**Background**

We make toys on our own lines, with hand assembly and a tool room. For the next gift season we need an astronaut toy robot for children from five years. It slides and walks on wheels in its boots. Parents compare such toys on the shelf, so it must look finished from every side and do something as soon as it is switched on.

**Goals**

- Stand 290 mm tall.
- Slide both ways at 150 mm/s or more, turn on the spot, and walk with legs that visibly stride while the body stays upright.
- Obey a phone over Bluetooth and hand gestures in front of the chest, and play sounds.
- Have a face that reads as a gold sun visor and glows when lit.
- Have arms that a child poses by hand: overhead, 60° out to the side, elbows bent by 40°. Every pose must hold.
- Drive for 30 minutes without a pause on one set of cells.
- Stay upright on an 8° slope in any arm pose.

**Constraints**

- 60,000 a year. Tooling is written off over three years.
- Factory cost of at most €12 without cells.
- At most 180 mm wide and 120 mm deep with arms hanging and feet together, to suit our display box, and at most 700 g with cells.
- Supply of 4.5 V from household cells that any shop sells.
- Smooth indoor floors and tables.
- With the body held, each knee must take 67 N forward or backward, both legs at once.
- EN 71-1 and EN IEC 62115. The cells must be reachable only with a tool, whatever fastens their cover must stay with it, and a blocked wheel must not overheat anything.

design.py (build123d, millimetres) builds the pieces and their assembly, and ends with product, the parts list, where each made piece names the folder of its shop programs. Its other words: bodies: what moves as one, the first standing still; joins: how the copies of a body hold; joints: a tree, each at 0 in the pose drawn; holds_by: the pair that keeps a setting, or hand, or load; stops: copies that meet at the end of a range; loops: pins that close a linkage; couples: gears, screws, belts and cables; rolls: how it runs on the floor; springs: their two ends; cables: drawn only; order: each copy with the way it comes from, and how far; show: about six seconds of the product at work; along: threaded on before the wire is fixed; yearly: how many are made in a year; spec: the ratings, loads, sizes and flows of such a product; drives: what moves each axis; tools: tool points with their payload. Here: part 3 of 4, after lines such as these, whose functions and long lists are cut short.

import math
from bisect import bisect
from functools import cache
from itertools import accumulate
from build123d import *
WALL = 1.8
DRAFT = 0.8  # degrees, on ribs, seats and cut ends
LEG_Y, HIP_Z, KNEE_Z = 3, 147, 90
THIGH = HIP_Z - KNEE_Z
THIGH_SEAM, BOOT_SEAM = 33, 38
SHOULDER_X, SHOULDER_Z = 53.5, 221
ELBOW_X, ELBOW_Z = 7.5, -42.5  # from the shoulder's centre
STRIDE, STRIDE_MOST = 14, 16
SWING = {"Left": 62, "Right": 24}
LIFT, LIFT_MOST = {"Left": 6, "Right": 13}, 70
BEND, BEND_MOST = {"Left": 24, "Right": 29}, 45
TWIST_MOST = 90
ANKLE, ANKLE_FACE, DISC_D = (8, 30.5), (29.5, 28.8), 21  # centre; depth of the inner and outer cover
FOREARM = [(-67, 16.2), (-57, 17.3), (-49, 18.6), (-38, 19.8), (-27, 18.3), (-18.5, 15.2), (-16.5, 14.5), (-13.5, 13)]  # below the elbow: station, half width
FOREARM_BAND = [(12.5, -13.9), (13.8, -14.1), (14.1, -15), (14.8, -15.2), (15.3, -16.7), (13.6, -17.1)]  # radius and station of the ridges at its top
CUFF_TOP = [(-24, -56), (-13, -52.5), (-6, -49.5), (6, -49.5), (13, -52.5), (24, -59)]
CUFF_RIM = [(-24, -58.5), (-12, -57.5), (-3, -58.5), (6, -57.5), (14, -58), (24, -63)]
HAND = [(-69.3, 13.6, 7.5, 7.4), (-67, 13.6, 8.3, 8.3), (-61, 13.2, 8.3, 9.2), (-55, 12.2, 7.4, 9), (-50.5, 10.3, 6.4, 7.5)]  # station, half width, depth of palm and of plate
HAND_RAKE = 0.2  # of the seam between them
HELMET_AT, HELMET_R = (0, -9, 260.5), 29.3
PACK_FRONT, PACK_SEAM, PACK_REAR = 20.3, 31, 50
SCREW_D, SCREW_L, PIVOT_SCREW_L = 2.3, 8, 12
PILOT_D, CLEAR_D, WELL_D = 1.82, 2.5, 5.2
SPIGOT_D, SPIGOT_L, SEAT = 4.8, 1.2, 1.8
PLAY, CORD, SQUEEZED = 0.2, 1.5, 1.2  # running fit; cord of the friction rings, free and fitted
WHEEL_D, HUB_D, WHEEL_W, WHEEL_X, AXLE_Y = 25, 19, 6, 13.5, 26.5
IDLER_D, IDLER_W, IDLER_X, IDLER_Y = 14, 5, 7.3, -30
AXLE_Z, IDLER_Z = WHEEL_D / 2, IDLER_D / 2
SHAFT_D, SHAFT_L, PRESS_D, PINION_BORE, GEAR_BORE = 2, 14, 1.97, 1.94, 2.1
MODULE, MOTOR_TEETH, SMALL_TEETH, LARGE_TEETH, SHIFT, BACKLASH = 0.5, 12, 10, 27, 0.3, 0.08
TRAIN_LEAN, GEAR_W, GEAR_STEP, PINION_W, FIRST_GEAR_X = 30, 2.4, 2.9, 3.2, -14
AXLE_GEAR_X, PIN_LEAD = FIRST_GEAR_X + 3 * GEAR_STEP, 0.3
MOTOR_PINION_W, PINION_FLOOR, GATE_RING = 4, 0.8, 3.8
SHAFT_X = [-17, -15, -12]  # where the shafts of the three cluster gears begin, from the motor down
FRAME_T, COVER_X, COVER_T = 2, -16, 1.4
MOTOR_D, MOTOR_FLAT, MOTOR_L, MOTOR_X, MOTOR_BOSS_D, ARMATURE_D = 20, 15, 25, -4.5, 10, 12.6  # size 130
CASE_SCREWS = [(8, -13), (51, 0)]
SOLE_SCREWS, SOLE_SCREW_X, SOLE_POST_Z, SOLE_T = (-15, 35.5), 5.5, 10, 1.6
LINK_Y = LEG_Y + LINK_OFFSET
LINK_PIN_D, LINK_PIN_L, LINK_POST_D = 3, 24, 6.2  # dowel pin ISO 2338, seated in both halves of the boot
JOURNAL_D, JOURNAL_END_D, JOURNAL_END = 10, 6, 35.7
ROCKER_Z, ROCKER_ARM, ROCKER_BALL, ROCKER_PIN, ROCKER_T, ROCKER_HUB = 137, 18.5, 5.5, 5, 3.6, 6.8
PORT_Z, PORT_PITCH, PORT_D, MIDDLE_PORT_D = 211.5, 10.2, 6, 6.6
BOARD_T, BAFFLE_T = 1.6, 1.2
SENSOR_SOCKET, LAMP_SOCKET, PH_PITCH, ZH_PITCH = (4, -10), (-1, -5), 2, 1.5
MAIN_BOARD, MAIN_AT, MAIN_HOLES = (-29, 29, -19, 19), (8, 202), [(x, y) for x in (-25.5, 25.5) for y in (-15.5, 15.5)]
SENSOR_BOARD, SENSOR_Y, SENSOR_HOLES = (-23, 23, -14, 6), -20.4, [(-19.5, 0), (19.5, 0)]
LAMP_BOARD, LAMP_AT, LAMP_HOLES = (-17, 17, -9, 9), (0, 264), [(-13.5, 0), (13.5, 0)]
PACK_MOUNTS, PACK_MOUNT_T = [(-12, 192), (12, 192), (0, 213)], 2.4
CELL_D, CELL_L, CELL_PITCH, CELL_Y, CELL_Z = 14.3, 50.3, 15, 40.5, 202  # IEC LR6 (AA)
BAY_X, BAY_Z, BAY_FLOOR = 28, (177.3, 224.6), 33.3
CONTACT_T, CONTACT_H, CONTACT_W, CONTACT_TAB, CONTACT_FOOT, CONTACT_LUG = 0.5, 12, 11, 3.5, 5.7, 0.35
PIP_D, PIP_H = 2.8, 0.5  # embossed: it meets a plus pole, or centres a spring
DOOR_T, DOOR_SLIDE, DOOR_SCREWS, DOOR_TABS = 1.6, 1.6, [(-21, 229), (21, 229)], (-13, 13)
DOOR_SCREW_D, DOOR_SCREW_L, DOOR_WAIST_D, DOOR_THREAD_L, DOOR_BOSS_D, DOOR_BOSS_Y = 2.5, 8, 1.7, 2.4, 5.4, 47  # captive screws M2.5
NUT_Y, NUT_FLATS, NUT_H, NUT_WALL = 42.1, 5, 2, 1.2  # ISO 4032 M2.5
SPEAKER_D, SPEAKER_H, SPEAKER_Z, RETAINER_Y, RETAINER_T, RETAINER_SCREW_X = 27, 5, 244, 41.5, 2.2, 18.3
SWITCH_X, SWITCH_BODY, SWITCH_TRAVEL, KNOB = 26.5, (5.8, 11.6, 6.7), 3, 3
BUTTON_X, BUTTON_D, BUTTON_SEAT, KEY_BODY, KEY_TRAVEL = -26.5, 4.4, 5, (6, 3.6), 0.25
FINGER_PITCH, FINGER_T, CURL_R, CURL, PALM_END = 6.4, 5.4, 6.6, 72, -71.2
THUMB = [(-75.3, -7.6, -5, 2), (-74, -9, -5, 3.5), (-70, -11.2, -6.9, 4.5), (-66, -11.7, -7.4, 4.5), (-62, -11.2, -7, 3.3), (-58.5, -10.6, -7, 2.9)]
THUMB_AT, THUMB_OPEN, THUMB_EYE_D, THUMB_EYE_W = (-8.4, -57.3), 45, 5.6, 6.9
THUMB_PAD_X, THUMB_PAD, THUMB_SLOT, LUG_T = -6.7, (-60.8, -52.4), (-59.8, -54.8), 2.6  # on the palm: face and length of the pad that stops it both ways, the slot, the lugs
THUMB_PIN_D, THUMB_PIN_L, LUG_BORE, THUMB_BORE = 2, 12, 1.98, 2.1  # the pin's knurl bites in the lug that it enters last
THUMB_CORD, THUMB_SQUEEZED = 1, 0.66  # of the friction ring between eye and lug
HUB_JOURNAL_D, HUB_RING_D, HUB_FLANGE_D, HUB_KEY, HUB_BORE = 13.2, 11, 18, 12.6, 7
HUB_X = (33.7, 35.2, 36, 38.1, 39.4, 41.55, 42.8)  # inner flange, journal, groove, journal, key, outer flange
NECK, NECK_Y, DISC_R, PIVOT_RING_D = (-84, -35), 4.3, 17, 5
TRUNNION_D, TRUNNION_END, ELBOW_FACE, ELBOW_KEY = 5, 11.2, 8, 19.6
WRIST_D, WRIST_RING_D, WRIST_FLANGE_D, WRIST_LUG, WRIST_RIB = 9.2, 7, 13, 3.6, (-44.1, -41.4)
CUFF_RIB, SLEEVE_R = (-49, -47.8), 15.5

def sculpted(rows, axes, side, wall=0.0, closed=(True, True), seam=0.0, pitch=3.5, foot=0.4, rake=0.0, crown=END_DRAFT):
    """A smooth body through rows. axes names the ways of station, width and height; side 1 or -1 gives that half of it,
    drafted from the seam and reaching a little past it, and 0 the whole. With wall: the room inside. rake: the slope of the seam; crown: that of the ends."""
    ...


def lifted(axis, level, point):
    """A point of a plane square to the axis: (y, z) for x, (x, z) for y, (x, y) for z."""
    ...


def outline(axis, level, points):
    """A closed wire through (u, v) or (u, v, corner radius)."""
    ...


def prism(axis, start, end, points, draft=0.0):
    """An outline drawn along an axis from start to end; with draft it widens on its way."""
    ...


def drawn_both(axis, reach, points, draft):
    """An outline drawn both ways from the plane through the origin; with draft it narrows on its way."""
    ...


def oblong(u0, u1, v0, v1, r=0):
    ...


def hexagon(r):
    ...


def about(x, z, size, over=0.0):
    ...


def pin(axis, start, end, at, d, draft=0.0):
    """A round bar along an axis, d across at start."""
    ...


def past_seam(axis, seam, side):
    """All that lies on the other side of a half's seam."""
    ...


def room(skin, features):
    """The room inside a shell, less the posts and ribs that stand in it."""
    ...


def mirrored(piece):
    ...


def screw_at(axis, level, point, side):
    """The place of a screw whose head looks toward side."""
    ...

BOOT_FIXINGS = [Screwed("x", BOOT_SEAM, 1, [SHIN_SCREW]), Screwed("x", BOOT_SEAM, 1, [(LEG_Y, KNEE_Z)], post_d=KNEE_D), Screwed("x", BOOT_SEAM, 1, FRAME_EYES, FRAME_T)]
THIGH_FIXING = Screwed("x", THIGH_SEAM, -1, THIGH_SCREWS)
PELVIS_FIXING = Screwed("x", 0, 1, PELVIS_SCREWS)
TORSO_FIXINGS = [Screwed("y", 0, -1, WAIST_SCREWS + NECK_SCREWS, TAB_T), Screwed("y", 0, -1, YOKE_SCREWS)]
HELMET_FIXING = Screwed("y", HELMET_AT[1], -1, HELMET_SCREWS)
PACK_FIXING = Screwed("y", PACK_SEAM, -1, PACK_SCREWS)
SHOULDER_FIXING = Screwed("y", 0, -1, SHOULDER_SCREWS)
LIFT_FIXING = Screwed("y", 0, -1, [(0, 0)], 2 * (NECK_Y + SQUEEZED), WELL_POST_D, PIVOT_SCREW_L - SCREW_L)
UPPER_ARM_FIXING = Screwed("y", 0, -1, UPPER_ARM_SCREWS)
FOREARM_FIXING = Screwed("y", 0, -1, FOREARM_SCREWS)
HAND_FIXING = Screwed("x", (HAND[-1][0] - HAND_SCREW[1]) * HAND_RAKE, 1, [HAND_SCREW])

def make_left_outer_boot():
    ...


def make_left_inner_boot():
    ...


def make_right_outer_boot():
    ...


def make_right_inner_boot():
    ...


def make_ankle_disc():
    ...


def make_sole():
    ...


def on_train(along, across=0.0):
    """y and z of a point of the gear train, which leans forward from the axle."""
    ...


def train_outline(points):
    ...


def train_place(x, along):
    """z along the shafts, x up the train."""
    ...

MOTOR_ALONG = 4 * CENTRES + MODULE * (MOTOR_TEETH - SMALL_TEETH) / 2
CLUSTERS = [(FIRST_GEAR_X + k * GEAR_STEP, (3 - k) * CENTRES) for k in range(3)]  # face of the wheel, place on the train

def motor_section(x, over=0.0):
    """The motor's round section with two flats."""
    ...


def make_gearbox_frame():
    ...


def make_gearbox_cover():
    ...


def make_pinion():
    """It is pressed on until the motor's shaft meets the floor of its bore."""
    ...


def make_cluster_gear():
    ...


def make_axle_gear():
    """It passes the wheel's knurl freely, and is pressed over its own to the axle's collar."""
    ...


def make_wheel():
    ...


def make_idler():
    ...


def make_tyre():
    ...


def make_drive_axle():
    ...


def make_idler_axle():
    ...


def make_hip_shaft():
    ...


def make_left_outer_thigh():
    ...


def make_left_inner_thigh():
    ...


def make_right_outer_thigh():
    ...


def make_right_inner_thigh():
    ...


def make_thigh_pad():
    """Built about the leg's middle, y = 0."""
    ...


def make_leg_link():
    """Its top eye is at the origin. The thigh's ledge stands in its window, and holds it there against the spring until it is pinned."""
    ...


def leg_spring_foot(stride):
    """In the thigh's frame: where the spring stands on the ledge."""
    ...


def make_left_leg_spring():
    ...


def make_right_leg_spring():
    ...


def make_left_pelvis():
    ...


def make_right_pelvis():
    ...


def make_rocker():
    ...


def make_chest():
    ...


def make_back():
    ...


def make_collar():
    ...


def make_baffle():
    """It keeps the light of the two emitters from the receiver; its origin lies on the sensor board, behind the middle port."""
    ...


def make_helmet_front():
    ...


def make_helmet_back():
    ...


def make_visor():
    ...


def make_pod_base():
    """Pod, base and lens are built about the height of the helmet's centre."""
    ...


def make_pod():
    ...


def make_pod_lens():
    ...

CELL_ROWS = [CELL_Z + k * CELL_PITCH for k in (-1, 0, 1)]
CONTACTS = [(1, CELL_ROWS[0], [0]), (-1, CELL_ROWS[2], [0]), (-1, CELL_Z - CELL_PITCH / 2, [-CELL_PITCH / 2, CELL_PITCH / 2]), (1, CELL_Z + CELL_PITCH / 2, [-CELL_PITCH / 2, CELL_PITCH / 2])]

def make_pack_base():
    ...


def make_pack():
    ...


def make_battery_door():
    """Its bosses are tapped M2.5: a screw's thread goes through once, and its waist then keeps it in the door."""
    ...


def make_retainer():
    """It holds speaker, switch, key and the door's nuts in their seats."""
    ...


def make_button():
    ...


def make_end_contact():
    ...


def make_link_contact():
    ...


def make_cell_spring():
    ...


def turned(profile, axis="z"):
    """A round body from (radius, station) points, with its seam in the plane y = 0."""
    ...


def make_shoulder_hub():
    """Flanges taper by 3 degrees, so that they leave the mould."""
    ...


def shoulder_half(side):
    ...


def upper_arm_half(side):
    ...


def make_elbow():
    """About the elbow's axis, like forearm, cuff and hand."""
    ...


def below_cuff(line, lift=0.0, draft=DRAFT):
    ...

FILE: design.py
def forearm_half(side):
    skin_of = lambda wall: sculpted([(z, -w, w, w, 0.56) for z, w in FOREARM], "zxy", side, wall, (False, True), pitch=3)
    skin, y, top = skin_of(0), lambda depth: side * depth, FOREARM[-1][0]
    ribs = [prism("y", y(-2), y(22), oblong(-25, 25, *span), 0.55) for span in (WRIST_RIB, CUFF_RIB)]
    ribs.append(prism("y", y(WRIST_FLANGE_D / 2 + 0.3), y(22), oblong(-WRIST_LUG / 2 - 2, -WRIST_LUG / 2, WRIST_RIB[1] - 1, WRIST_RIB[1] + 2.6), 0.55))  # the wrist's stop
    with BuildPart() as part:
        add([skin, turned(FOREARM_BAND)])
        add(room(skin_of(WALL), FOREARM_FIXING.posts(side) + ribs), mode=Mode.SUBTRACT)
        add([past_seam("y", 0, side), below_cuff(CUFF_TOP, 0.08)], mode=Mode.SUBTRACT)
        add(prism("z", top + 1, top - 3, [(b, a) for a, b in hexagon(ELBOW_KEY / 2 + 0.03)]), mode=Mode.SUBTRACT)
        add([pin("z", WRIST_RIB[1] + 1, WRIST_RIB[0] - 1, (0, 0), WRIST_D + PLAY), pin("z", CUFF_RIB[1] + 0.5, -68, (0, 0), 2 * SLEEVE_R + PLAY)], mode=Mode.SUBTRACT)
        if side < 0:
            add(FOREARM_FIXING.spigots(side))
        add(FOREARM_FIXING.holes(side, skin), mode=Mode.SUBTRACT)
    return part.part


def cuff_core():
    floor = CUFF_RIB[1] + 0.4
    return turned([(0, floor + 9), (8.5, floor + 9), (8.7, floor), (SLEEVE_R - 1.4, floor), (SLEEVE_R - 1.1, -70), (0, -70)])


def make_cuff():
    lip = CUFF_RIB[1] + 0.2
    with BuildPart() as part:
        add(turned([(0, FOREARM[2][0]), *((w + 0.5, z) for z, w in FOREARM[2::-1]), (0, FOREARM[0][0])]) & below_cuff(CUFF_TOP))
        add(turned([(0, lip + 2.1), (SLEEVE_R + 0.9, lip + 1.2), (SLEEVE_R + 0.9, lip + 0.06), (SLEEVE_R, lip), (SLEEVE_R, -66), (0, -66)]))
        add([below_cuff(CUFF_RIM, draft=-DRAFT), cuff_core()], mode=Mode.SUBTRACT)
    return part.part


LUG_Y = THUMB_EYE_W / 2 + 0.05


def hand_half(side, rows):
    """Palm or plate, with its half of the wrist."""
    top = HAND[-1][0]
    skin_of = lambda wall: sculpted([(z, -w, w, depths[side > 0], 0.58 if side > 0 else 0.35) for z, w, *depths in rows], "zyx", side, wall, seam=top * HAND_RAKE, pitch=2, rake=-HAND_RAKE)
    skin, (low, high) = skin_of(0), WRIST_RIB
    r, ring, flange, middle = WRIST_D / 2, WRIST_RING_D / 2, WRIST_FLANGE_D / 2, sum(WRIST_RIB) / 2
    wrist = turned([(0, high + 2.1), (flange, high + 1.75), (flange, high + 0.35), (r, high + 0.25), (r, middle + 1.06), (ring, middle + 1), (ring, middle - 1), (r, middle - 1.06),
                    (r, low - 0.25), (r + 1, low - 0.31), (r + 1, HAND[-1][0] - 1), (0, HAND[-1][0] - 1)]).moved(Rot(0, 0, 90 - side * 90 + 180))
    with BuildPart() as part:
        add([skin, wrist])
        if side < 0:
            add(prism("x", THUMB_PAD_X, THUMB_PAD_X + 2, oblong(-LUG_Y - LUG_T, LUG_Y + LUG_T, *THUMB_PAD), 3))
        add(room(skin_of(1.6).fuse(pin("z", high + 3, HAND[-1][0] - 3, (0, 0), WRIST_RING_D - 2.8)), HAND_FIXING.posts(side)), mode=Mode.SUBTRACT)
        add(prism("y", -20, 20, [(0, 0), (0, top), (40 * HAND_RAKE, top - 40), (-side * 30, top - 40), (-side * 30, 0)]), mode=Mode.SUBTRACT)
        if side == HAND_FIXING.side:
            add(HAND_FIXING.spigots(side))
        add(HAND_FIXING.holes(side, skin), mode=Mode.SUBTRACT)
    return part.part


def make_hand_plate():
    with BuildPart() as part:
        add(hand_half(1, HAND))
        add(prism("x", WRIST_FLANGE_D / 2 + 1.9, WRIST_FLANGE_D / 2 - 1, oblong(-WRIST_LUG / 2, WRIST_LUG / 2, WRIST_RIB[1] + 0.55, WRIST_RIB[1] + 1.65), 0.6))
    return part.part


CURL_AT = (HAND[-1][0] - PALM_END) * HAND_RAKE - CURL_R, PALM_END


def finger_section(angle, beyond_curl=0.0, less=0.0):
    """Four fingers side by side, at an angle of their curl."""
    (x, z), a = CURL_AT, math.radians(angle)
    spot = lambda y, h: Vector(x + (CURL_R + h) * math.cos(a) - beyond_curl * math.sin(a), y, z - (CURL_R + h) * math.sin(a) - beyond_curl * math.cos(a))
    feet = [spot(k * FINGER_PITCH - less * k / 2 * (abs(k) == 2), less / 2 if abs(k) == 2 else FINGER_T / 2 - less) for k in range(-2, 3)]
    crown = lambda k: [spot((k - 1.5) * FINGER_PITCH + s * (FINGER_PITCH / 2 - 0.7 - less), 1.2 * (FINGER_T - less)) for s in (-1, 1)]
    arcs = [Edge.make_bezier(feet[k], *crown(k), feet[k + 1]) for k in range(4)]
    return Wire([*arcs, Edge.make_line(feet[-1], feet[0])])


def palm():
    """Without the holes in its lugs."""
    end, *section = HAND[0]
    root, (x, z), r = end - 0.45 - PALM_END, THUMB_AT, THUMB_EYE_D / 2  # of the fingers, on the palm's seam
    knuckles = finger_section(2).moved(Pos(-root * HAND_RAKE + CURL_R * (1 - math.cos(math.radians(2))), 0, root + CURL_R * math.sin(math.radians(2))))
    lug = [(THUMB_PAD_X + 0.5, z - r - 0.5), (x - r + 0.2, z - r + 0.1, 2.4), (x - r + 0.2, z + r - 0.1, 2.4), (THUMB_PAD_X + 0.5, z + r + 0.5)]
    with BuildPart() as part:
        add(hand_half(-1, [(PALM_END, *section), *HAND[1:]]))
        add(Solid.make_loft([knuckles, *(finger_section(CURL * k / 4) for k in range(5)), finger_section(CURL, 2.5), finger_section(CURL, 3.5, 0.9)], ruled=True))
        for s in (-1, 1):
            add(prism("y", s * LUG_Y, s * (LUG_Y + LUG_T), lug) & prism("x", THUMB_PAD_X + 1, x - r, oblong(*sorted((s * (LUG_Y + 0.02), s * (LUG_Y + LUG_T - 0.02))), z - 5, z + 5), -0.6))
        add(prism("x", -3.5, THUMB_PAD_X - 0.1, oblong(0.06 - LUG_Y, LUG_Y - 0.06, *THUMB_SLOT), 0.55), mode=Mode.SUBTRACT)
    return part.part


def lug_core():
    return pin("y", LUG_Y + LUG_T + 1, -32, THUMB_AT, LUG_BORE)


def make_palm():
    with BuildPart() as part:
        add(palm())
        add(lug_core(), mode=Mode.SUBTRACT)
    return part.part


def make_thumb():
    """It lies shut on the palm's pad; when it is opened, its heel lands on the pad's other end."""
    (x, z), flat = THUMB_AT, THUMB_PAD_X - THUMB_AT[0] - 0.02
    heel = drawn_both("y", LUG_Y - 0.3, [(flat, 0), (flat, 4.6), (0.2, 4.6, 0.6), (-2.2, 1.4), (-2.2, 0)], DRAFT).moved(Pos(x, 0, z) * Rot(0, -THUMB_OPEN, 0))
    neck = drawn_both("y", LUG_Y - 0.3, [(x + flat, z), (x + flat, THUMB_PAD[0] - 0.4), (x, THUMB_PAD[0] - 2.5), (x, z)], DRAFT)
    with BuildPart() as part:
        for side in (-1, 1):
            add(sculpted([(*row, 0.55) for row in THUMB], "zxy", side, pitch=1.5).cut(past_seam("y", 0, side)))
            add(pin("y", 0, side * THUMB_EYE_W / 2, THUMB_AT, THUMB_EYE_D, -DRAFT))
        add([heel, neck])
        add([pin("y", -5, 5, THUMB_AT, THUMB_BORE), pin("y", LUG_Y - THUMB_SQUEEZED, 5, THUMB_AT, THUMB_EYE_D + 0.4, 2)], mode=Mode.SUBTRACT)
    return part.part


@cache
def make_left_front_shoulder():
    return shoulder_half(-1)


@cache
def make_left_rear_shoulder():
    return shoulder_half(1)


@cache
def make_left_front_upper_arm():
    return upper_arm_half(-1)


@cache
def make_left_rear_upper_arm():
    return upper_arm_half(1)


@cache
def make_left_front_forearm():
    return forearm_half(-1)


@cache
def make_left_rear_forearm():
    return forearm_half(1)


def make_right_front_shoulder():
    return mirrored(make_left_front_shoulder())


def make_right_rear_shoulder():
    return mirrored(make_left_rear_shoulder())


def make_right_front_upper_arm():
    return mirrored(make_left_front_upper_arm())


def make_right_rear_upper_arm():
    return mirrored(make_left_rear_upper_arm())


def make_right_front_forearm():
    return mirrored(make_left_front_forearm())


def make_right_rear_forearm():
    return mirrored(make_left_rear_forearm())

# ---------------------------------------------------------------- Circuit boards, bare; parts stand on +z
def bare_board(size, holes):
    with BuildPart() as part:
        with BuildSketch():
            add(Face(outline("z", 0, oblong(*size, 2))))
            with Locations(*holes):
                Circle(CLEAR_D / 2, mode=Mode.SUBTRACT)
        extrude(amount=BOARD_T, dir=(0, 0, 1))
    return part.part


def make_main_board():
    return bare_board(MAIN_BOARD, MAIN_HOLES)


def make_sensor_board():
    return bare_board(SENSOR_BOARD, SENSOR_HOLES)


def make_lamp_board():
    return bare_board(LAMP_BOARD, LAMP_HOLES)


# ---------------------------------------------------------------- Bought parts
def pan_screw(d, length, head_d, head_h, tip=0.0):
    with BuildPart() as part:
        with BuildSketch(Plane.XZ):
            point = [(0.25, -length), (d / 2, tip - length)] if tip else [(d / 2, -length)]
            Polygon((0, -length), *point, (d / 2, 0), (head_d / 2, 0), (head_d / 2, 0.58 * head_h), (head_d / 3, head_h), (0, head_h), align=None)
        revolve(axis=Axis.Z)
        with BuildSketch(Plane.XY.offset(head_h)):
            Rectangle(head_d * 0.55, 0.5)
            Rectangle(0.5, head_d * 0.55)
        extrude(amount=-head_h / 2, mode=Mode.SUBTRACT)
    return part.part


def make_screw():
    return pan_screw(SCREW_D, SCREW_L, 4.4, 1.9, 0.8 * SCREW_D)


def make_pivot_screw():
    return pan_screw(SCREW_D, PIVOT_SCREW_L, 4.4, 1.9, 0.8 * SCREW_D)


def make_hip_screw():
    return pan_screw(2.6, 8, 4.9, 2.15, 2.1)


def make_door_screw():
    """Captive screw: the head of ISO 7046 M2.5, with its top at z = 0, a waist, and a short thread at the tip."""
    r, waist, thread = DOOR_SCREW_D / 2, DOOR_WAIST_D / 2, DOOR_THREAD_L - DOOR_SCREW_L
    with BuildPart() as part:
        add(turned([(0, -DOOR_SCREW_L), (r, -DOOR_SCREW_L), (r, thread), (waist, thread + 0.2), (waist, -1.9), (2.35, -0.4), (2.35, 0), (0, 0)]))
        add([prism("z", -1, 0, about(0, 0, size)) for size in ((2.6, 0.5), (0.5, 2.6))], mode=Mode.SUBTRACT)
    return part.part


def make_hip_washer():
    """ISO 7089 M3."""
    with BuildPart() as part:
        Cylinder(3.5, 0.5, align=(Align.CENTER, Align.CENTER, Align.MIN))
        Hole(1.6)
    return part.part


def make_door_nut():
    corner = NUT_FLATS / math.sqrt(3)
    with BuildPart() as part:
        with BuildSketch():
            RegularPolygon(corner, 6)
        extrude(amount=NUT_H)
        add(turned([(0, 0), (NUT_FLATS / 2, 0), (corner + 0.1, 0.35), (corner + 0.1, NUT_H - 0.35), (NUT_FLATS / 2, NUT_H), (0, NUT_H)]), mode=Mode.INTERSECT)
        Hole(DOOR_SCREW_D / 2)
    return part.part


def dowel(d, length):
    """ISO 2338."""
    with BuildPart() as part:
        Cylinder(d / 2, length, align=(Align.CENTER, Align.CENTER, Align.MIN))
        chamfer(part.edges().filter_by(GeomType.CIRCLE), d / 10)
    return part.part


def make_gear_shaft():
    return dowel(SHAFT_D, SHAFT_L)


def make_link_pin():
    return dowel(LINK_PIN_D, LINK_PIN_L)


def make_thumb_pin():
    return dowel(THUMB_PIN_D, THUMB_PIN_L)


def o_ring(bore, cord=CORD):
    with BuildPart() as part:
        Torus((bore + cord) / 2, cord / 2)
    return part.part


def make_hub_ring():
    return o_ring(HUB_RING_D)


def make_pivot_ring():
    return o_ring(PIVOT_RING_D)


def make_wrist_ring():
    return o_ring(WRIST_RING_D)


def make_thumb_ring():
    return o_ring(THUMB_PIN_D, THUMB_CORD)


MOTOR_TABS = [(MOTOR_X + MOTOR_L - 2, *on_train(MOTOR_ALONG + 9.6, across)) for across in (-3.2, 3.2)]


def make_motor():
    """The can of a size 130 motor, as it lies in the gearbox."""
    end, at = MOTOR_X + MOTOR_L, on_train(MOTOR_ALONG)
    with BuildPart() as part:
        extrude(Face(motor_section(MOTOR_X)), MOTOR_L, dir=(1, 0, 0))
        add([pin("x", end, end + 2, at, MOTOR_BOSS_D), pin("x", MOTOR_X, MOTOR_X - 1.6, at, 6)])
        add([prism("x", end - 2.2, end - 1.8, train_outline(oblong(MOTOR_ALONG + 7, MOTOR_ALONG + 9.6, across - 1, across + 1))) for across in (-3.2, 3.2)])
        add([pin("x", MOTOR_X - 2, end, at, SHAFT_D + 0.04), pin("x", MOTOR_X + 1, end - 2, at, ARMATURE_D + 0.8)], mode=Mode.SUBTRACT)
    return part.part


def make_motor_rotor():
    with BuildPart() as part:
        add([pin("x", MOTOR_X + start, MOTOR_X + end, on_train(MOTOR_ALONG), d) for start, end, d in ((FIRST_GEAR_X + PINION_FLOOR - MOTOR_X, MOTOR_L - 0.1, SHAFT_D), (3, 16, ARMATURE_D), (16, 22.5, 4))])
    return part.part


def make_cell():
    with BuildPart() as part:
        add([pin("z", 0, CELL_L - 1.2, (0, 0), CELL_D), pin("z", 1, CELL_L, (0, 0), 5.1)])
    return part.part


def make_speaker():
    """Its magnet stands on z = 0."""
    with BuildPart() as part:
        add(turned([(0, 0), (7, 0), (7, 2), (SPEAKER_D / 2, 3), (SPEAKER_D / 2, SPEAKER_H), (SPEAKER_D / 2 - 1.5, SPEAKER_H), (4, 3.6), (0, 4.2)]))
        add(prism("z", 1.8, 3, oblong(-4, 4, -12, -8.5)))  # solder tags
    return part.part


def make_switch():
    """Slide switch; its terminals point to -z."""
    with BuildPart() as part:
        Box(*SWITCH_BODY, align=(Align.CENTER, Align.CENTER, Align.MIN))
        add(prism("z", SWITCH_BODY[2] - 2, 9, about(0, 0, (KNOB + 0.1, KNOB + SWITCH_TRAVEL))), mode=Mode.SUBTRACT)
        add([prism("z", 0, -3.5, about(0, y, (1.5, 0.4))) for y in (-3, 0, 3)])
    return part.part


def make_switch_knob():
    with BuildPart() as part:
        add(prism("z", SWITCH_BODY[2] - 1.95, SWITCH_BODY[2] + 3.3, about(0, SWITCH_TRAVEL / 2, (KNOB, KNOB))))
    return part.part


def make_key():
    """Tactile switch of 6 x 6."""
    with BuildPart() as part:
        Box(KEY_BODY[0], KEY_BODY[0], KEY_BODY[1], align=(Align.CENTER, Align.CENTER, Align.MIN))
        add(pin("z", KEY_BODY[1] - 1.5, 9, (0, 0), 3.6), mode=Mode.SUBTRACT)
        add([prism("z", 0, -3.5, about(0, y, (0.8, 0.3))) for y in (-2.2, 2.2)])
    return part.part


def make_key_plunger():
    with BuildPart() as part:
        add(pin("z", KEY_BODY[1] - 1.5 + KEY_TRAVEL, BUTTON_SEAT, (0, 0), 3.5))
    return part.part


# ---------------------------------------------------------------- Places in the pose
SIDES = {"Left": 1, "Right": -1}
TRUNK = Pos(0, 0, THIGH * (math.cos(math.radians(STRIDE)) - 1))
ROCKER_TURN = math.degrees(math.asin((HIP_Z - ROCKER_Z) * math.tan(math.radians(STRIDE)) / ROCKER_ARM))
HALF_TURN = {"Left": Rot(0, 0, 0), "Right": Rot(0, 0, 180)}  # of the pieces that both sides share
BOOT = {side: Pos(0, -s * THIGH * math.sin(math.radians(STRIDE)), 0) for side, s in SIDES.items()}
DRIVE = {side: BOOT[side] * Pos(s * BOOT_SEAM, 0, 0) for side, s in SIDES.items()}
LEG = {side: TRUNK * Pos(0, LEG_Y, HIP_Z) * Rot(-s * STRIDE, 0, 0) * Pos(0, -LEG_Y, -HIP_Z) for side, s in SIDES.items()}
LINK = {side: TRUNK * Pos(s * THIGH_SEAM, LINK_Y, HIP_Z) * Rot(-s * STRIDE, 0, 0) * HALF_TURN[side] for side, s in SIDES.items()}
SHOULDER = {side: TRUNK * Pos(s * SHOULDER_X, 0, SHOULDER_Z) * Rot(-SWING[side], 0, 0) for side, s in SIDES.items()}
HUB = {side: SHOULDER[side] * HALF_TURN[side] * Pos(-SHOULDER_X, 0, 0) for side in SIDES}
ARM = {side: SHOULDER[side] * Rot(0, -s * LIFT[side], 0) for side, s in SIDES.items()}
LOWER_ARM = {side: ARM[side] * Pos(s * ELBOW_X, 0, ELBOW_Z) * Rot(-BEND[side], 0, 0) for side, s in SIDES.items()}
WRIST = {side: LOWER_ARM[side] * HALF_TURN[side] for side in SIDES}
PODS = [TRUNK * Pos(0, 0, HELMET_AT[2]) * Rot(0, turn, 0) for turn in (0, 180)]


def forward(y, z, x=0):
    """Of a board: x across, y up, its parts toward the front."""
    return TRUNK * Plane((x, y, z), x_dir=(1, 0, 0), z_dir=(0, -1, 0)).location


def rearward(x, y, z):
    return TRUNK * Plane((x, y, z), x_dir=(-1, 0, 0), z_dir=(0, 1, 0)).location


MAIN, SENSOR, LAMP = forward(*MAIN_AT), forward(SENSOR_Y + BOARD_T, PORT_Z), forward(*LAMP_AT)
SPEAKER, SWITCH, KEY = (rearward(x, RETAINER_Y, SPEAKER_Z) for x in (0, SWITCH_X, BUTTON_X))
CONTACT_PLACES = [TRUNK * Plane((s * BAY_X, BAY_FLOOR, z), x_dir=(0, 0, s), z_dir=(-s, 0, 0)).location for s, z, _ in CONTACTS]
CELL_WAYS = list(zip(CELL_ROWS, (1, -1, 1)))  # the way the plus pole looks


def flipped(place, s):
    """The place of a round piece, on the side s."""
    at, way = place.position, place.z_axis.direction
    return Plane((s * at.X, at.Y, at.Z), z_dir=(s * way.X, way.Y, way.Z)).location


def spring_place(side):
    x, y, z = leg_spring_foot(STRIDE)
    return LEG[side] * Pos(SIDES[side] * x, y, z)


def wheel_places(x, y, z):
    return [DRIVE[side] * screw_at("x", s * x, (y, z), s) for side in SIDES for s in (-1, 1)]


def limb_screws(side):
    on = lambda frame, *fixings: [frame[side] * flipped(place, SIDES[side]) for fixing in fixings for place in fixing.places()]
    return {"boot": on(BOOT, *BOOT_FIXINGS), "thigh": on(LEG, THIGH_FIXING), "shoulder": on(SHOULDER, SHOULDER_FIXING), "upper arm": on(ARM, UPPER_ARM_FIXING),
            "forearm": on(LOWER_ARM, FOREARM_FIXING), "hand": on(LOWER_ARM, HAND_FIXING),
            "gearbox": [DRIVE[side] * screw_at("x", -FRAME_T / 2 - SEAT, on_train(*p), -1) for p in CASE_SCREWS],
            "sole": [DRIVE[side] * screw_at("z", SOLE_POST_Z + SEAT, (SOLE_SCREW_X, y), 1) for y in SOLE_SCREWS]}


def trunk_screws(*fixings):
    return [TRUNK * place for fixing in fixings for place in fixing.places()]


SCREWS = {**{f"{side} {what}": places for side in SIDES for what, places in limb_screws(side).items()},
          "pelvis": trunk_screws(PELVIS_FIXING), "torso": trunk_screws(*TORSO_FIXINGS), "helmet": trunk_screws(HELMET_FIXING), "pack": trunk_screws(PACK_FIXING),
          "pack base": [TRUNK * screw_at("y", PACK_FRONT + PACK_MOUNT_T, p, 1) for p in PACK_MOUNTS],
          "sensor board": [SENSOR * Pos(*p, 0) * Rot(180, 0, 0) for p in SENSOR_HOLES], "lamp board": [LAMP * Pos(*p, BOARD_T) for p in LAMP_HOLES],
          "main board": [MAIN * Pos(*p, BOARD_T) for p in MAIN_HOLES],
          "retainer": [TRUNK * screw_at("y", RETAINER_Y - RETAINER_T, (s * RETAINER_SCREW_X, SPEAKER_Z), -1) for s in (-1, 1)]}

if __name__ == "__main__":
    screw, gear_shaft, cluster_gear, pivot_ring = make_screw(), make_gear_shaft(), make_cluster_gear(), make_pivot_ring()

    def each(places, piece):
        return [place * piece for place in (places.values() if isinstance(places, dict) else places)]

    assembly = Compound(children=[
        BOOT["Left"] * make_left_outer_boot(),  # Left outer boot-1
        BOOT["Left"] * make_left_inner_boot(),  # Left inner boot-1
        BOOT["Right"] * make_right_outer_boot(),  # Right outer boot-1
        BOOT["Right"] * make_right_inner_boot(),  # Right inner boot-1
        *each([BOOT[side] * screw_at("x", s * (BOOT_SEAM + ANKLE_FACE[1]), ANKLE, s) for side, s in SIDES.items()], make_ankle_disc()),  # Ankle disc
        *each(DRIVE, make_sole()),  # Sole
        *each(DRIVE, make_gearbox_frame()),  # Gearbox frame
        *each(DRIVE, make_gearbox_cover()),  # Gearbox cover
        *each(DRIVE, make_motor()),  # Motor
        *each(DRIVE, make_motor_rotor()),  # Motor rotor
        *each([DRIVE[side] * train_place(FIRST_GEAR_X, MOTOR_ALONG) for side in SIDES], make_pinion()),  # Pinion
        *each([DRIVE[side] * train_place(*at) for side in SIDES for at in CLUSTERS], cluster_gear),  # Cluster gear
        *each([DRIVE[side] * train_place(x, along) for side in SIDES for x, (_, along) in zip(SHAFT_X, CLUSTERS)], gear_shaft),  # Gear shaft
        *each([DRIVE[side] * train_place(AXLE_GEAR_X, 0) for side in SIDES], make_axle_gear()),  # Axle gear
        *each([DRIVE[side] * train_place(0, 0) for side in SIDES], make_drive_axle()),  # Drive axle
        *each(wheel_places(WHEEL_X, AXLE_Y, AXLE_Z), make_wheel()),  # Wheel
        *each(wheel_places(WHEEL_X, AXLE_Y, AXLE_Z), make_tyre()),  # Tyre
        *each([DRIVE[side] * screw_at("x", 0, (IDLER_Y, IDLER_Z), 1) for side in SIDES], make_idler_axle()),  # Idler axle
        *each(wheel_places(IDLER_X, IDLER_Y, IDLER_Z), make_idler()),  # Idler
        LEG["Left"] * make_left_outer_thigh(),  # Left outer thigh-1
        LEG["Left"] * make_left_inner_thigh(),  # Left inner thigh-1
        LEG["Right"] * make_right_outer_thigh(),  # Right outer thigh-1
        LEG["Right"] * make_right_inner_thigh(),  # Right inner thigh-1
        *each([LEG[side] * Pos(0, LEG_Y, 0) * HALF_TURN[side] for side in SIDES], make_thigh_pad()),  # Thigh pad
        *each(LINK, make_leg_link()),  # Leg link
        *each([BOOT[side] * screw_at("x", s * THIGH_SEAM - LINK_PIN_L / 2, (LINK_Y, KNEE_Z), 1) for side, s in SIDES.items()], make_link_pin()),  # Link pin
        spring_place("Left") * make_left_leg_spring(),  # Left leg spring-1
        spring_place("Right") * make_right_leg_spring(),  # Right leg spring-1
        TRUNK * make_left_pelvis(),  # Left pelvis-1
        TRUNK * make_right_pelvis(),  # Right pelvis-1
        TRUNK * Pos(0, LEG_Y, ROCKER_Z) * Rot(0, 0, -ROCKER_TURN) * make_rocker(),  # Rocker-1
        TRUNK * screw_at("x", 0, (LINK_Y, HIP_Z), 1) * make_hip_shaft(),  # Hip shaft-1
        *each([TRUNK * screw_at("x", s * JOURNAL_END, (LEG_Y, HIP_Z), s) for s in SIDES.values()], make_hip_washer()),  # Hip washer
        *each([TRUNK * screw_at("x", s * (JOURNAL_END + 0.5), (LEG_Y, HIP_Z), s) for s in SIDES.values()], make_hip_screw()),  # Hip screw
        TRUNK * make_chest(),  # Chest-1
        TRUNK * make_back(),  # Back-1
        TRUNK * make_collar(),  # Collar-1
        TRUNK * Pos(0, SENSOR_Y, PORT_Z) * make_baffle(),  # Baffle-1
        SENSOR * make_sensor_board(),  # Sensor board-1
        MAIN * make_main_board(),  # Main board-1
        TRUNK * make_helmet_front(),  # Helmet front-1
        TRUNK * make_helmet_back(),  # Helmet back-1
        TRUNK * make_visor(),  # Visor-1
        LAMP * make_lamp_board(),  # Lamp board-1
        *each(PODS, make_pod_base()),  # Pod base
        *each(PODS, make_pod()),  # Pod
        *each(PODS, make_pod_lens()),  # Pod lens
        TRUNK * make_pack_base(),  # Pack base-1
        TRUNK * make_pack(),  # Pack-1
        TRUNK * make_battery_door(),  # Battery door-1
        *each([rearward(x, NUT_Y, z) for x, z in DOOR_SCREWS], make_door_nut()),  # Door nut
        *each([TRUNK * screw_at("y", PACK_REAR, p, 1) for p in DOOR_SCREWS], make_door_screw()),  # Door screw
        *each(CONTACT_PLACES[:2], make_end_contact()),  # End contact
        *each(CONTACT_PLACES[2:], make_link_contact()),  # Link contact
        *each([TRUNK * screw_at("x", -s * (BAY_X - CONTACT_T), (CELL_Y, z), s) for z, s in CELL_WAYS], make_cell_spring()),  # Cell spring
        *each([TRUNK * screw_at("x", s * (BAY_X - CONTACT_T - PIP_H - CELL_L), (CELL_Y, z), s) for z, s in CELL_WAYS], make_cell()),  # Cell
        SPEAKER * make_speaker(),  # Speaker-1
        SWITCH * make_switch(),  # Switch-1
        SWITCH * make_switch_knob(),  # Switch knob-1
        KEY * make_key(),  # Key-1
        KEY * make_key_plunger(),  # Key plunger-1
        KEY * Pos(0, 0, BUTTON_SEAT) * make_button(),  # Button-1
        forward(RETAINER_Y, SPEAKER_Z) * make_retainer(),  # Retainer-1
        *each(HUB, make_shoulder_hub()),  # Shoulder hub
        *each([HUB[side] * screw_at("x", sum(HUB_X[2:4]) / 2, (0, 0), 1) for side in SIDES], make_hub_ring()),  # Hub ring
        SHOULDER["Left"] * make_left_front_shoulder(),  # Left front shoulder-1
        SHOULDER["Left"] * make_left_rear_shoulder(),  # Left rear shoulder-1
        SHOULDER["Right"] * make_right_front_shoulder(),  # Right front shoulder-1
        SHOULDER["Right"] * make_right_rear_shoulder(),  # Right rear shoulder-1
        *each([SHOULDER[side] * screw_at("y", s * (NECK_Y + SQUEEZED / 2), (0, 0), 1) for side in SIDES for s in (-1, 1)], pivot_ring),  # Lift ring
        ARM["Left"] * make_left_front_upper_arm(),  # Left front upper arm-1
        ARM["Left"] * make_left_rear_upper_arm(),  # Left rear upper arm-1
        ARM["Right"] * make_right_front_upper_arm(),  # Right front upper arm-1
        ARM["Right"] * make_right_rear_upper_arm(),  # Right rear upper arm-1
        *each(LOWER_ARM, make_elbow()),  # Elbow
        *each([LOWER_ARM[side] * screw_at("x", s * (ELBOW_FACE + SQUEEZED / 2), (0, 0), 1) for side in SIDES for s in (-1, 1)], pivot_ring),  # Elbow ring
        LOWER_ARM["Left"] * make_left_front_forearm(),  # Left front forearm-1
        LOWER_ARM["Left"] * make_left_rear_forearm(),  # Left rear forearm-1
        LOWER_ARM["Right"] * make_right_front_forearm(),  # Right front forearm-1
        LOWER_ARM["Right"] * make_right_rear_forearm(),  # Right rear forearm-1
        *each(WRIST, make_cuff()),  # Cuff
        *each(WRIST, make_palm()),  # Palm
        *each(WRIST, make_hand_plate()),  # Hand plate
        *each(WRIST, make_thumb()),  # Thumb
        *each([WRIST[side] * screw_at("y", -THUMB_PIN_L / 2, THUMB_AT, 1) for side in SIDES], make_thumb_pin()),  # Thumb pin
        *each([WRIST[side] * screw_at("y", LUG_Y - THUMB_SQUEEZED / 2, THUMB_AT, 1) for side in SIDES], make_thumb_ring()),  # Thumb ring
        *each([WRIST[side] * Pos(0, 0, sum(WRIST_RIB) / 2) for side in SIDES], make_wrist_ring()),  # Wrist ring
        *each([place for places in SCREWS.values() for place in places], screw),  # Screw
        *each([SHOULDER[side] * LIFT_FIXING.places()[0] for side in SIDES], make_pivot_screw()),  # Pivot screw
    ])


# ---------------------------------------------------------------- The product
def xyz(v):
    return [round(c, 3) for c in v]


def spot(place, *point):
    return xyz((place * Pos(*point)).position)


def way(place, *direction):
    return xyz((Location((0, 0, 0), place.orientation) * Pos(*direction)).position)


def of(side, piece, each=1):
    """The copies on one side of a piece that both sides share."""
    first = list(SIDES).index(side) * each
    return [f"{piece}-{first + k + 1}" for k in range(each)]


def own(side, *pieces):
    return [f"{side} {piece}-1" for piece in pieces]


def shared(side, *pieces):
    return [copy for piece in pieces for copy in of(side, piece)]


def screws(*sets):
    where = [name for name, places in SCREWS.items() for _ in places]
    return [f"Screw-{k + 1}" for k, name in enumerate(where) if name in sets]


def copies(piece, count):
    return [f"{piece}-{k + 1}" for k in range(count)]


def made(material, finish, *names):
    return {name: {"folder": name.lower().replace(" ", "_"), "material": material, "finish": finish} for name in names}


def put(what, way_in=None, travel=40, **how):
    step = {"put": [what] if isinstance(what, str) else what, **how}
    return {**step, "from": list(way_in), "travel": travel} if way_in else step


def group(name, *steps):
    return {"group": name, "steps": list(steps)}


def hinge(name, on, moves, at, axis, span=None, **more):
    return {"name": name, "type": "hinge", "on": on, "moves": moves, "at": at, "axis": axis, **({"range": list(span)} if span else {}), **more}


WHITE, BLACK, RED, POM = "#f2f3f3 plastic", "#18181a plastic", "#d8201c plastic", "acetal (POM)"
HALVES = ["outer boot", "inner boot", "outer thigh", *(f"{half} {link}" for link in ("shoulder", "upper arm", "forearm") for half in ("front", "rear"))]
MOTOR, SLIDE_SWITCH, TACT_SWITCH = "brushed DC motor size 130 with knurled shaft and suppressor, 4.5 V 1.5 W", "slide switch 11.6 x 5.8, 6 V 2 A", "tactile switch 6 x 6 x 5, 12 V 50 mA"
PIECES = {
    **made("ABS", WHITE, *(f"{side} {half}" for side in SIDES for half in HALVES), "Chest", "Back", "Helmet front", "Helmet back", "Pod", "Pack base", "Pack", "Battery door",
           "Retainer", "Hand plate"),
    **made("ABS", BLACK, "Sole", "Baffle", "Pod base", "Elbow", "Palm", "Thumb"),
    **made("ABS", RED, "Collar", "Cuff", "Ankle disc", "Button"),
    **made("ABS", "#44474b plastic", "Thigh pad"),
    **made("PC", "gold", "Visor"),
    **made("PC", "#4a4846 plastic", "Pod lens"),
    **made(POM, "white plastic", "Gearbox frame", "Gearbox cover", "Wheel", "Pinion", "Cluster gear", "Axle gear", "Idler", "Leg link", "Shoulder hub"),
    **made("PA6-GF30", "black plastic", "Rocker"),
    **made("PA6-GF30", WHITE, *(f"{side} {half}" for side in SIDES for half in ("inner thigh", "pelvis"))),  # they bear the rocker's balls and pin
    **made("TPE", "black rubber", "Tyre"),
    **made("cold-heading steel C10C", "nickel", "Drive axle", "Idler axle"),
    **made("bolt steel 23MnB4", "nickel", "Hip shaft"),
    **{name: {**piece, "set": True} for name, piece in made("brass C260", "nickel", "End contact", "Link contact").items()},
    **made("spring steel", "nickel", "Cell spring", "Left leg spring", "Right leg spring"),  # the leg springs are one spring, at its two lengths in the stride
    **made("FR4", "green plastic", "Main board", "Lamp board"),
    **made("FR4", "black plastic", "Sensor board"),
    "Screw": {"bought": f"TAPPING {SCREW_D}x{SCREW_L}"},
    "Pivot screw": {"bought": f"TAPPING {SCREW_D}x{PIVOT_SCREW_L}"},
    "Hip screw": {"bought": "TAPPING 2.6x8"},
    "Hip washer": {"bought": "ISO7089 M3"},
    "Door screw": {"bought": f"captive countersunk cross-recess screw M{DOOR_SCREW_D} x {DOOR_SCREW_L}, waisted", "material": "steel", "finish": "zinc steel", "grams": 0.25,
                   "threads": [{"male": True, "d": DOOR_SCREW_D, "pitch": 0.45, "from": [0, 0, DOOR_THREAD_L - DOOR_SCREW_L], "to": [0, 0, -DOOR_SCREW_L]}]},
    "Door nut": {"bought": f"ISO4032 M{DOOR_SCREW_D}"},
    "Gear shaft": {"bought": f"ISO2338 {SHAFT_D}x{SHAFT_L}"},
    "Link pin": {"bought": f"ISO2338 {LINK_PIN_D}x{LINK_PIN_L}"},
    "Thumb pin": {"bought": f"hinge pin {THUMB_PIN_D} x {THUMB_PIN_L}, knurled at one end", "material": "steel", "finish": "blackened steel", "grams": 0.3},
    "Thumb ring": {"bought": f"ORING {THUMB_PIN_D}x{THUMB_CORD}"},
    **{name: {"bought": f"ORING {bore}x{CORD}"} for name, bore in (("Hub ring", HUB_RING_D), ("Lift ring", PIVOT_RING_D), ("Elbow ring", PIVOT_RING_D), ("Wrist ring", WRIST_RING_D))},
    "Cell": {"bought": "CELL AA", "grams": 23},
    "Motor": {"bought": MOTOR, "material": "steel", "finish": "zinc steel", "grams": 11},
    "Motor rotor": {"bought": MOTOR, "material": "steel", "finish": "steel", "grams": 6},
    "Speaker": {"bought": "speaker 27 mm 8 ohm 0.5 W", "material": "steel", "finish": "black plastic", "grams": 5},
    "Switch": {"bought": SLIDE_SWITCH, "material": "steel", "finish": "steel", "grams": 0.8},
    "Switch knob": {"bought": SLIDE_SWITCH, "material": POM, "finish": "black plastic", "grams": 0.1},
    "Key": {"bought": TACT_SWITCH, "material": "PA6", "finish": "black plastic", "grams": 0.25},
    "Key plunger": {"bought": TACT_SWITCH, "material": "PA6", "finish": "black plastic", "grams": 0.05},
}
X, Y, Z, MINUS_X, MINUS_Y, MINUS_Z = [1, 0, 0], [0, 1, 0], [0, 0, 1], [-1, 0, 0], [0, -1, 0], [0, 0, -1]
STAGE, FIRST_STAGE = LARGE_TEETH / SMALL_TEETH, LARGE_TEETH / MOTOR_TEETH
RATIO = FIRST_STAGE * STAGE ** 3


def side_bodies(side):
    return {
        f"{side} boot": own(side, "outer boot", "inner boot") + shared(side, "Ankle disc", "Sole", "Gearbox frame", "Gearbox cover", "Motor", "Link pin") + of(side, "Gear shaft", 3)
        + screws(f"{side} boot", f"{side} gearbox", f"{side} sole"),
        f"{side} wheels": shared(side, "Drive axle", "Axle gear") + of(side, "Wheel", 2) + of(side, "Tyre", 2),
        f"{side} idlers": of(side, "Idler axle") + of(side, "Idler", 2),
        **{f"{side} gear {k + 1}": [gear] for k, gear in enumerate(of(side, "Cluster gear", 3))},
        f"{side} rotor": shared(side, "Motor rotor", "Pinion"),
        f"{side} thigh": own(side, "outer thigh", "inner thigh", "leg spring") + of(side, "Thigh pad") + screws(f"{side} thigh"),
        f"{side} link": of(side, "Leg link"),
        f"{side} shoulder": own(side, "front shoulder", "rear shoulder") + shared(side, "Shoulder hub", "Hub ring", "Pivot screw") + of(side, "Lift ring", 2) + screws(f"{side} shoulder"),
        f"{side} upper arm": own(side, "front upper arm", "rear upper arm") + screws(f"{side} upper arm"),
        f"{side} forearm": own(side, "front forearm", "rear forearm") + shared(side, "Elbow", "Cuff") + of(side, "Elbow ring", 2) + screws(f"{side} forearm"),
        f"{side} hand": shared(side, "Palm", "Hand plate", "Thumb pin", "Thumb ring", "Wrist ring") + screws(f"{side} hand"),
        f"{side} thumb": of(side, "Thumb"),
    }


TRUNK_COPIES = [f"{name}-1" for name in ("Left pelvis", "Right pelvis", "Hip shaft", "Chest", "Back", "Collar", "Baffle", "Sensor board", "Main board", "Helmet front", "Helmet back", "Visor",
                                         "Lamp board", "Pack base", "Pack", "Battery door", "Speaker", "Switch", "Key", "Retainer")]
TRUNK_COPIES += [copy for name in ("Hip washer", "Hip screw", "Pod base", "Pod", "Pod lens", "Door nut", "Door screw", "End contact", "Link contact") for copy in copies(name, 2)]
TRUNK_COPIES += copies("Cell", 3) + copies("Cell spring", 3) + screws(*(name for name in SCREWS if name.split()[0] not in SIDES))
SPRUNG_CONTACTS = list(zip(copies("Cell spring", 3), ("Link contact-1", "Link contact-2", "End contact-2")))


def side_joins(side):
    (axle, gear, idler_axle, rotor, pinion, base, pod, lens) = shared(side, "Drive axle", "Axle gear", "Idler axle", "Motor rotor", "Pinion", "Pod base", "Pod", "Pod lens")
    pressed = [(pinion, rotor), (gear, axle), *((wheel, axle) for wheel in of(side, "Wheel", 2)), *((idler, idler_axle) for idler in of(side, "Idler", 2)),
               *zip(of(side, "Tyre", 2), of(side, "Wheel", 2)), shared(side, "Thumb pin", "Palm"), (*of(side, "Thigh pad"), *own(side, "outer thigh"))]  # the pad is prised off to reach the hip's screws
    glued = [(*of(side, "Ankle disc"), *own(side, "outer boot")), (base, "Helmet front-1"), (pod, base), (lens, pod)]
    return [[*pair, "press"] for pair in pressed] + [[*pair, "glue"] for pair in glued]


def side_joints(side):
    s, boot = SIDES[side], f"{side} boot"
    stride = (-STRIDE_MOST - s * STRIDE, STRIDE_MOST - s * STRIDE)
    hip, knee = spot(TRUNK, s * THIGH_SEAM, LEG_Y, HIP_Z), spot(BOOT[side], s * THIGH_SEAM, LEG_Y, KNEE_Z)
    train = lambda along: spot(DRIVE[side], 0, *on_train(along))
    if s > 0:  # the left boot is the one that stands
        leg = [hinge("Left knee", boot, "Left thigh", knee, MINUS_X, stride), hinge("Left hip", "Left thigh", "trunk", hip, X, stride)]
    else:
        leg = [hinge("Right hip", "trunk", "Right thigh", hip, MINUS_X, stride), hinge("Right knee", "Right thigh", boot, knee, X, stride)]
    return leg + [
        hinge(f"{side} link", "trunk", f"{side} link", spot(LINK[side], 0, 0, 0), MINUS_X, stride),
        hinge(f"{side} wheels", boot, f"{side} wheels", train(0), X),
        hinge(f"{side} idlers", boot, f"{side} idlers", spot(DRIVE[side], 0, IDLER_Y, IDLER_Z), X),
        *(hinge(f"{side} gear {k + 1}", boot, f"{side} gear {k + 1}", train(along), X) for k, (_, along) in enumerate(CLUSTERS)),
        hinge(f"{side} rotor", boot, f"{side} rotor", train(MOTOR_ALONG), X),
        hinge(f"{side} shoulder swing", "trunk", f"{side} shoulder", spot(SHOULDER[side], 0, 0, 0), MINUS_X, holds_by=[*of(side, "Hub ring"), "Chest-1"], after={f"{side} shoulder lift": 15}),
        hinge(f"{side} shoulder lift", f"{side} shoulder", f"{side} upper arm", spot(SHOULDER[side], 0, 0, 0), way(SHOULDER[side], 0, -s, 0), (-LIFT[side], LIFT_MOST - LIFT[side]),
              holds_by=[of(side, "Lift ring", 2)[0], *own(side, "front upper arm")]),
        hinge(f"{side} elbow", f"{side} upper arm", f"{side} forearm", spot(LOWER_ARM[side], 0, 0, 0), way(ARM[side], -1, 0, 0), (-BEND[side], BEND_MOST - BEND[side]),
              holds_by=[of(side, "Elbow ring", 2)[0], *own(side, "front upper arm")]),
        hinge(f"{side} wrist", f"{side} forearm", f"{side} hand", spot(WRIST[side], 0, 0, sum(WRIST_RIB) / 2), way(LOWER_ARM[side], 0, 0, s), (-TWIST_MOST, TWIST_MOST),
              holds_by=[*of(side, "Wrist ring"), *own(side, "front forearm")]),
        hinge(f"{side} thumb", f"{side} hand", f"{side} thumb", spot(WRIST[side], *lifted("y", 0, THUMB_AT)), way(WRIST[side], *Y), (0, THUMB_OPEN), holds_by=shared(side, "Thumb ring", "Thumb")),
    ]


def side_stops(side):
    s, stop = SIDES[side], lambda joint, at, *pair: {"joint": f"{side} {joint}", "at": at, "between": list(pair)}
    return [*(stop("hip", end * STRIDE_MOST - s * STRIDE, *own(side, "inner thigh"), "Hip shaft-1") for end in (-1, 1)),
            *(stop("shoulder lift", end - LIFT[side], *own(side, "front upper arm", "front shoulder")) for end in (0, LIFT_MOST)),
            *(stop("elbow", end - BEND[side], *of(side, "Elbow"), *own(side, f"{half} upper arm")) for end, half in ((0, "rear"), (BEND_MOST, "front"))),
            *(stop("wrist", end * TWIST_MOST, *of(side, "Hand plate"), *own(side, f"{half} forearm")) for end, half in ((-1, "front"), (1, "rear"))),
            *(stop("thumb", end, *shared(side, "Thumb", "Palm")) for end in (0, THUMB_OPEN))]


def side_loops(side):
    s = SIDES[side]
    ball_at = spot(TRUNK * Pos(0, LEG_Y, ROCKER_Z) * Rot(0, 0, -ROCKER_TURN), s * ROCKER_ARM, 0, 0)
    return [{"between": [f"{side} link", f"{side} boot"], "at": spot(LINK[side], 0, 0, -THIGH), "axis": X},
            {"between": [f"{side} thigh", "rocker"], "type": "slot", "at": ball_at, "axis": X, "along": way(LEG[side], *Vector(s * (HIP_Z - ROCKER_Z), 0, ROCKER_ARM).normalized())}]

def side_couples(side):
    joints = [f"{side} {name}" for name in ("wheels", "gear 3", "gear 2", "gear 1", "rotor")]
    gears = [*of(side, "Axle gear"), *of(side, "Cluster gear", 3)[::-1], *of(side, "Pinion")]
    return [{"follows": joints[k + 1], "drive": joints[k], "ratio": -ratio, "between": [gears[k + 1], gears[k]]} for k, ratio in enumerate((STAGE, STAGE, STAGE, FIRST_STAGE))]


def leg_steps(side):
    out, inward = [SIDES[side], 0, 0], [-SIDES[side], 0, 0]
    on_axle = lambda piece: [put(copy, way_in, 30) for copy, way_in in zip(of(side, piece, 2), (MINUS_X, X))]
    return [
        group(f"{side} motor", put(shared(side, "Motor", "Motor rotor")), put(of(side, "Pinion"), MINUS_X)),
        group(f"{side} axle", put(of(side, "Drive axle")), put(of(side, "Axle gear"), MINUS_X)),
        # The motor comes with its lead and plug on; the lead is laid into the frame's notches from the side
        group(f"{side} drive", put(of(side, "Gearbox frame")), put(f"@{side} motor", MINUS_X), put(f"@{side} axle", MINUS_X, 50),
              put(of(side, "Gear shaft", 3), MINUS_X), *(put(gear, MINUS_X) for gear in of(side, "Cluster gear", 3)[::-1]),
              put(of(side, "Gearbox cover"), MINUS_X), put(screws(f"{side} gearbox"), MINUS_X), *on_axle("Wheel"), *on_axle("Tyre"), put(of(side, "Idler axle"), X), *on_axle("Idler"),
              put(of(side, "Sole"), MINUS_Z, 35), put(screws(f"{side} sole"), Z, 70)),
        # The lead is laid in the open thigh, with its plug through the slot. The spring holds the link on the ledge, where its eyes stand at the stride's stop
        group(f"{side} thigh", put(own(side, "inner thigh")), put(of(side, "Leg link"), out), put(own(side, "leg spring"), out), put(own(side, "outer thigh"), out), put(screws(f"{side} thigh"), out)),
        group(f"{side} leg", put(own(side, "outer boot")), put(of(side, "Link pin"), inward), put(f"@{side} drive", inward, 80), put(f"@{side} thigh", inward, 80), put(own(side, "inner boot"), inward, 60),
              put(screws(f"{side} boot"), inward, 50), put(of(side, "Ankle disc"), out, 20)),
    ]


def arm_steps(side):
    wrist, lower, upper, shoulder = WRIST[side], LOWER_ARM[side], ARM[side], SHOULDER[side]
    front_ring, rear_ring = of(side, "Lift ring", 2)
    return [
        group(f"{side} hand", put(of(side, "Palm")), put(of(side, "Hand plate"), way(wrist, *X)), put(screws(f"{side} hand"), way(wrist, *MINUS_X)), put(of(side, "Thumb"), way(wrist, *MINUS_X)),
              put(of(side, "Thumb ring"), way(wrist, *MINUS_X)), put(of(side, "Thumb pin"), way(wrist, *MINUS_Y)), put(of(side, "Wrist ring"), in_place="opened")),
        group(f"{side} forearm", put(of(side, "Cuff")), put(f"@{side} hand", way(lower, *MINUS_Z)), put(own(side, "front forearm"), way(lower, *MINUS_Y)), put(of(side, "Elbow"), way(lower, *Y)),
              put(own(side, "rear forearm"), way(lower, *Y)), put(screws(f"{side} forearm"), way(lower, *Y)),
              *(put(ring, way(lower, s, 0, 0), 25) for ring, s in zip(of(side, "Elbow ring", 2), (-1, 1)))),
        group(f"{side} arm", put(own(side, "rear upper arm")), put(f"@{side} forearm", way(upper, *MINUS_Y), 50),
              put(own(side, "front upper arm"), path=[way(upper, 0, -1.4, 0), way(lower, 0, -40, 0)]), put(screws(f"{side} upper arm"), way(upper, *Y))),
        group(f"{side} hub", put(of(side, "Shoulder hub")), put(of(side, "Hub ring"), in_place="opened")),
        group(f"{side} shoulder", put(own(side, "front shoulder")), put(front_ring, way(shoulder, *Y)), put(f"@{side} arm", way(shoulder, *Y), 80), put(rear_ring, way(shoulder, *Y)),
              put(f"@{side} hub", way(shoulder, *Y)), put(own(side, "rear shoulder"), way(shoulder, *Y)), put(screws(f"{side} shoulder") + of(side, "Pivot screw"), way(shoulder, *Y))),
    ]


ORDER = [
    *(step for side in SIDES for step in leg_steps(side) + arm_steps(side)),
    # Each leg's plug is passed through its half of the pelvis while that lies open
    group("legs", put("Left pelvis-1"), put("Hip shaft-1", MINUS_X, 80), put("Rocker-1", MINUS_X), put("Right pelvis-1", MINUS_X, 60), put(screws("pelvis"), MINUS_X),
          *(put(what, [s, 0, 0], 80) for side, s in SIDES.items() for what in (f"@{side} leg", *shared(side, "Hip washer", "Hip screw", "Thigh pad")))),
    group("helmet", put("Helmet back-1"), put("Lamp board-1", MINUS_Y), put(screws("lamp board"), MINUS_Y), put("Helmet front-1", MINUS_Y), put(screws("helmet"), Y), put("Visor-1", MINUS_Y)),
    group("back", put("Back-1"), put("Main board-1", MINUS_Y), put(screws("main board"), MINUS_Y)),
    # Each cell spring is soldered round its pip on the bench, away from the plastic
    *(group(f"contact {k + 1}", put(plate), put(spring, [s, 0, 0], 10)) for k, ((spring, plate), (_, s)) in enumerate(zip(SPRUNG_CONTACTS, CELL_WAYS))),
    group("pack", put("Pack-1"), put("End contact-1", Y), *(put(f"@contact {k + 1}", Y) for k in range(3)), put("Button-1", MINUS_Y), put(["Key-1", "Key plunger-1"], MINUS_Y),
          put(["Switch-1", "Switch knob-1"], MINUS_Y), put("Speaker-1", MINUS_Y), put(copies("Door nut", 2), MINUS_Y), put("Retainer-1", MINUS_Y), put(screws("retainer"), MINUS_Y)),
    put("Chest-1"), put("Collar-1", MINUS_Y), put("Baffle-1", Y), put("Sensor board-1", Y), put(screws("sensor board"), Y),
    # The loops in the leads of motors, lamp and sensor let the back lie beside the chest while they are plugged in
    put("@legs", Y, 100), put("@helmet", Y, 70), *(put(f"@{side} shoulder", Y, 160) for side in SIDES), put("@back", Y), put(screws("torso"), Y),
    # The pack's one plug goes through the window of the shut torso
    put("Pack base-1", Y), put(screws("pack base"), Y), put("@pack", Y), put(screws("pack"), Y), put(copies("Cell", 3), Y),
    put("Battery door-1", path=[[0, 0, DOOR_SLIDE], [0, 20, 0]]), put(copies("Door screw", 2), Y),
    *(put(copy, [s, 0, 0], 30) for side, s in SIDES.items() for copy in shared(side, "Pod base", "Pod")), put(copies("Pod lens", 2), MINUS_Y, 25),
]


def lead(finish, *runs, d=0.9):
    """A wire through runs of (body, place, points)."""
    marks = [(body, Vector(spot(place, *point))) for body, place, points in runs for point in points]
    legs = [(b - a).normalized() for (_, a), (_, b) in zip(marks, marks[1:])]
    headings = [(before + after).normalized() for before, after in zip([legs[0], *legs], [*legs, legs[-1]])]
    return {"d": d, "finish": finish + " plastic", "through": [[body, xyz(at), xyz(heading)] for (body, at), heading in zip(marks, headings)]}


def plugged(board, socket, pole, face=BOARD_T, up=1, high=12, pitch=PH_PITCH):
    """The last of a wire: into the plug, down to its pad."""
    x, y = socket[0] + up * pole * pitch, socket[1]
    return "trunk", board, [(x, y, face + up * high), (x, y, face + up * 7), (x, y, face)]


def in_trunk(*points):
    return "trunk", TRUNK, points
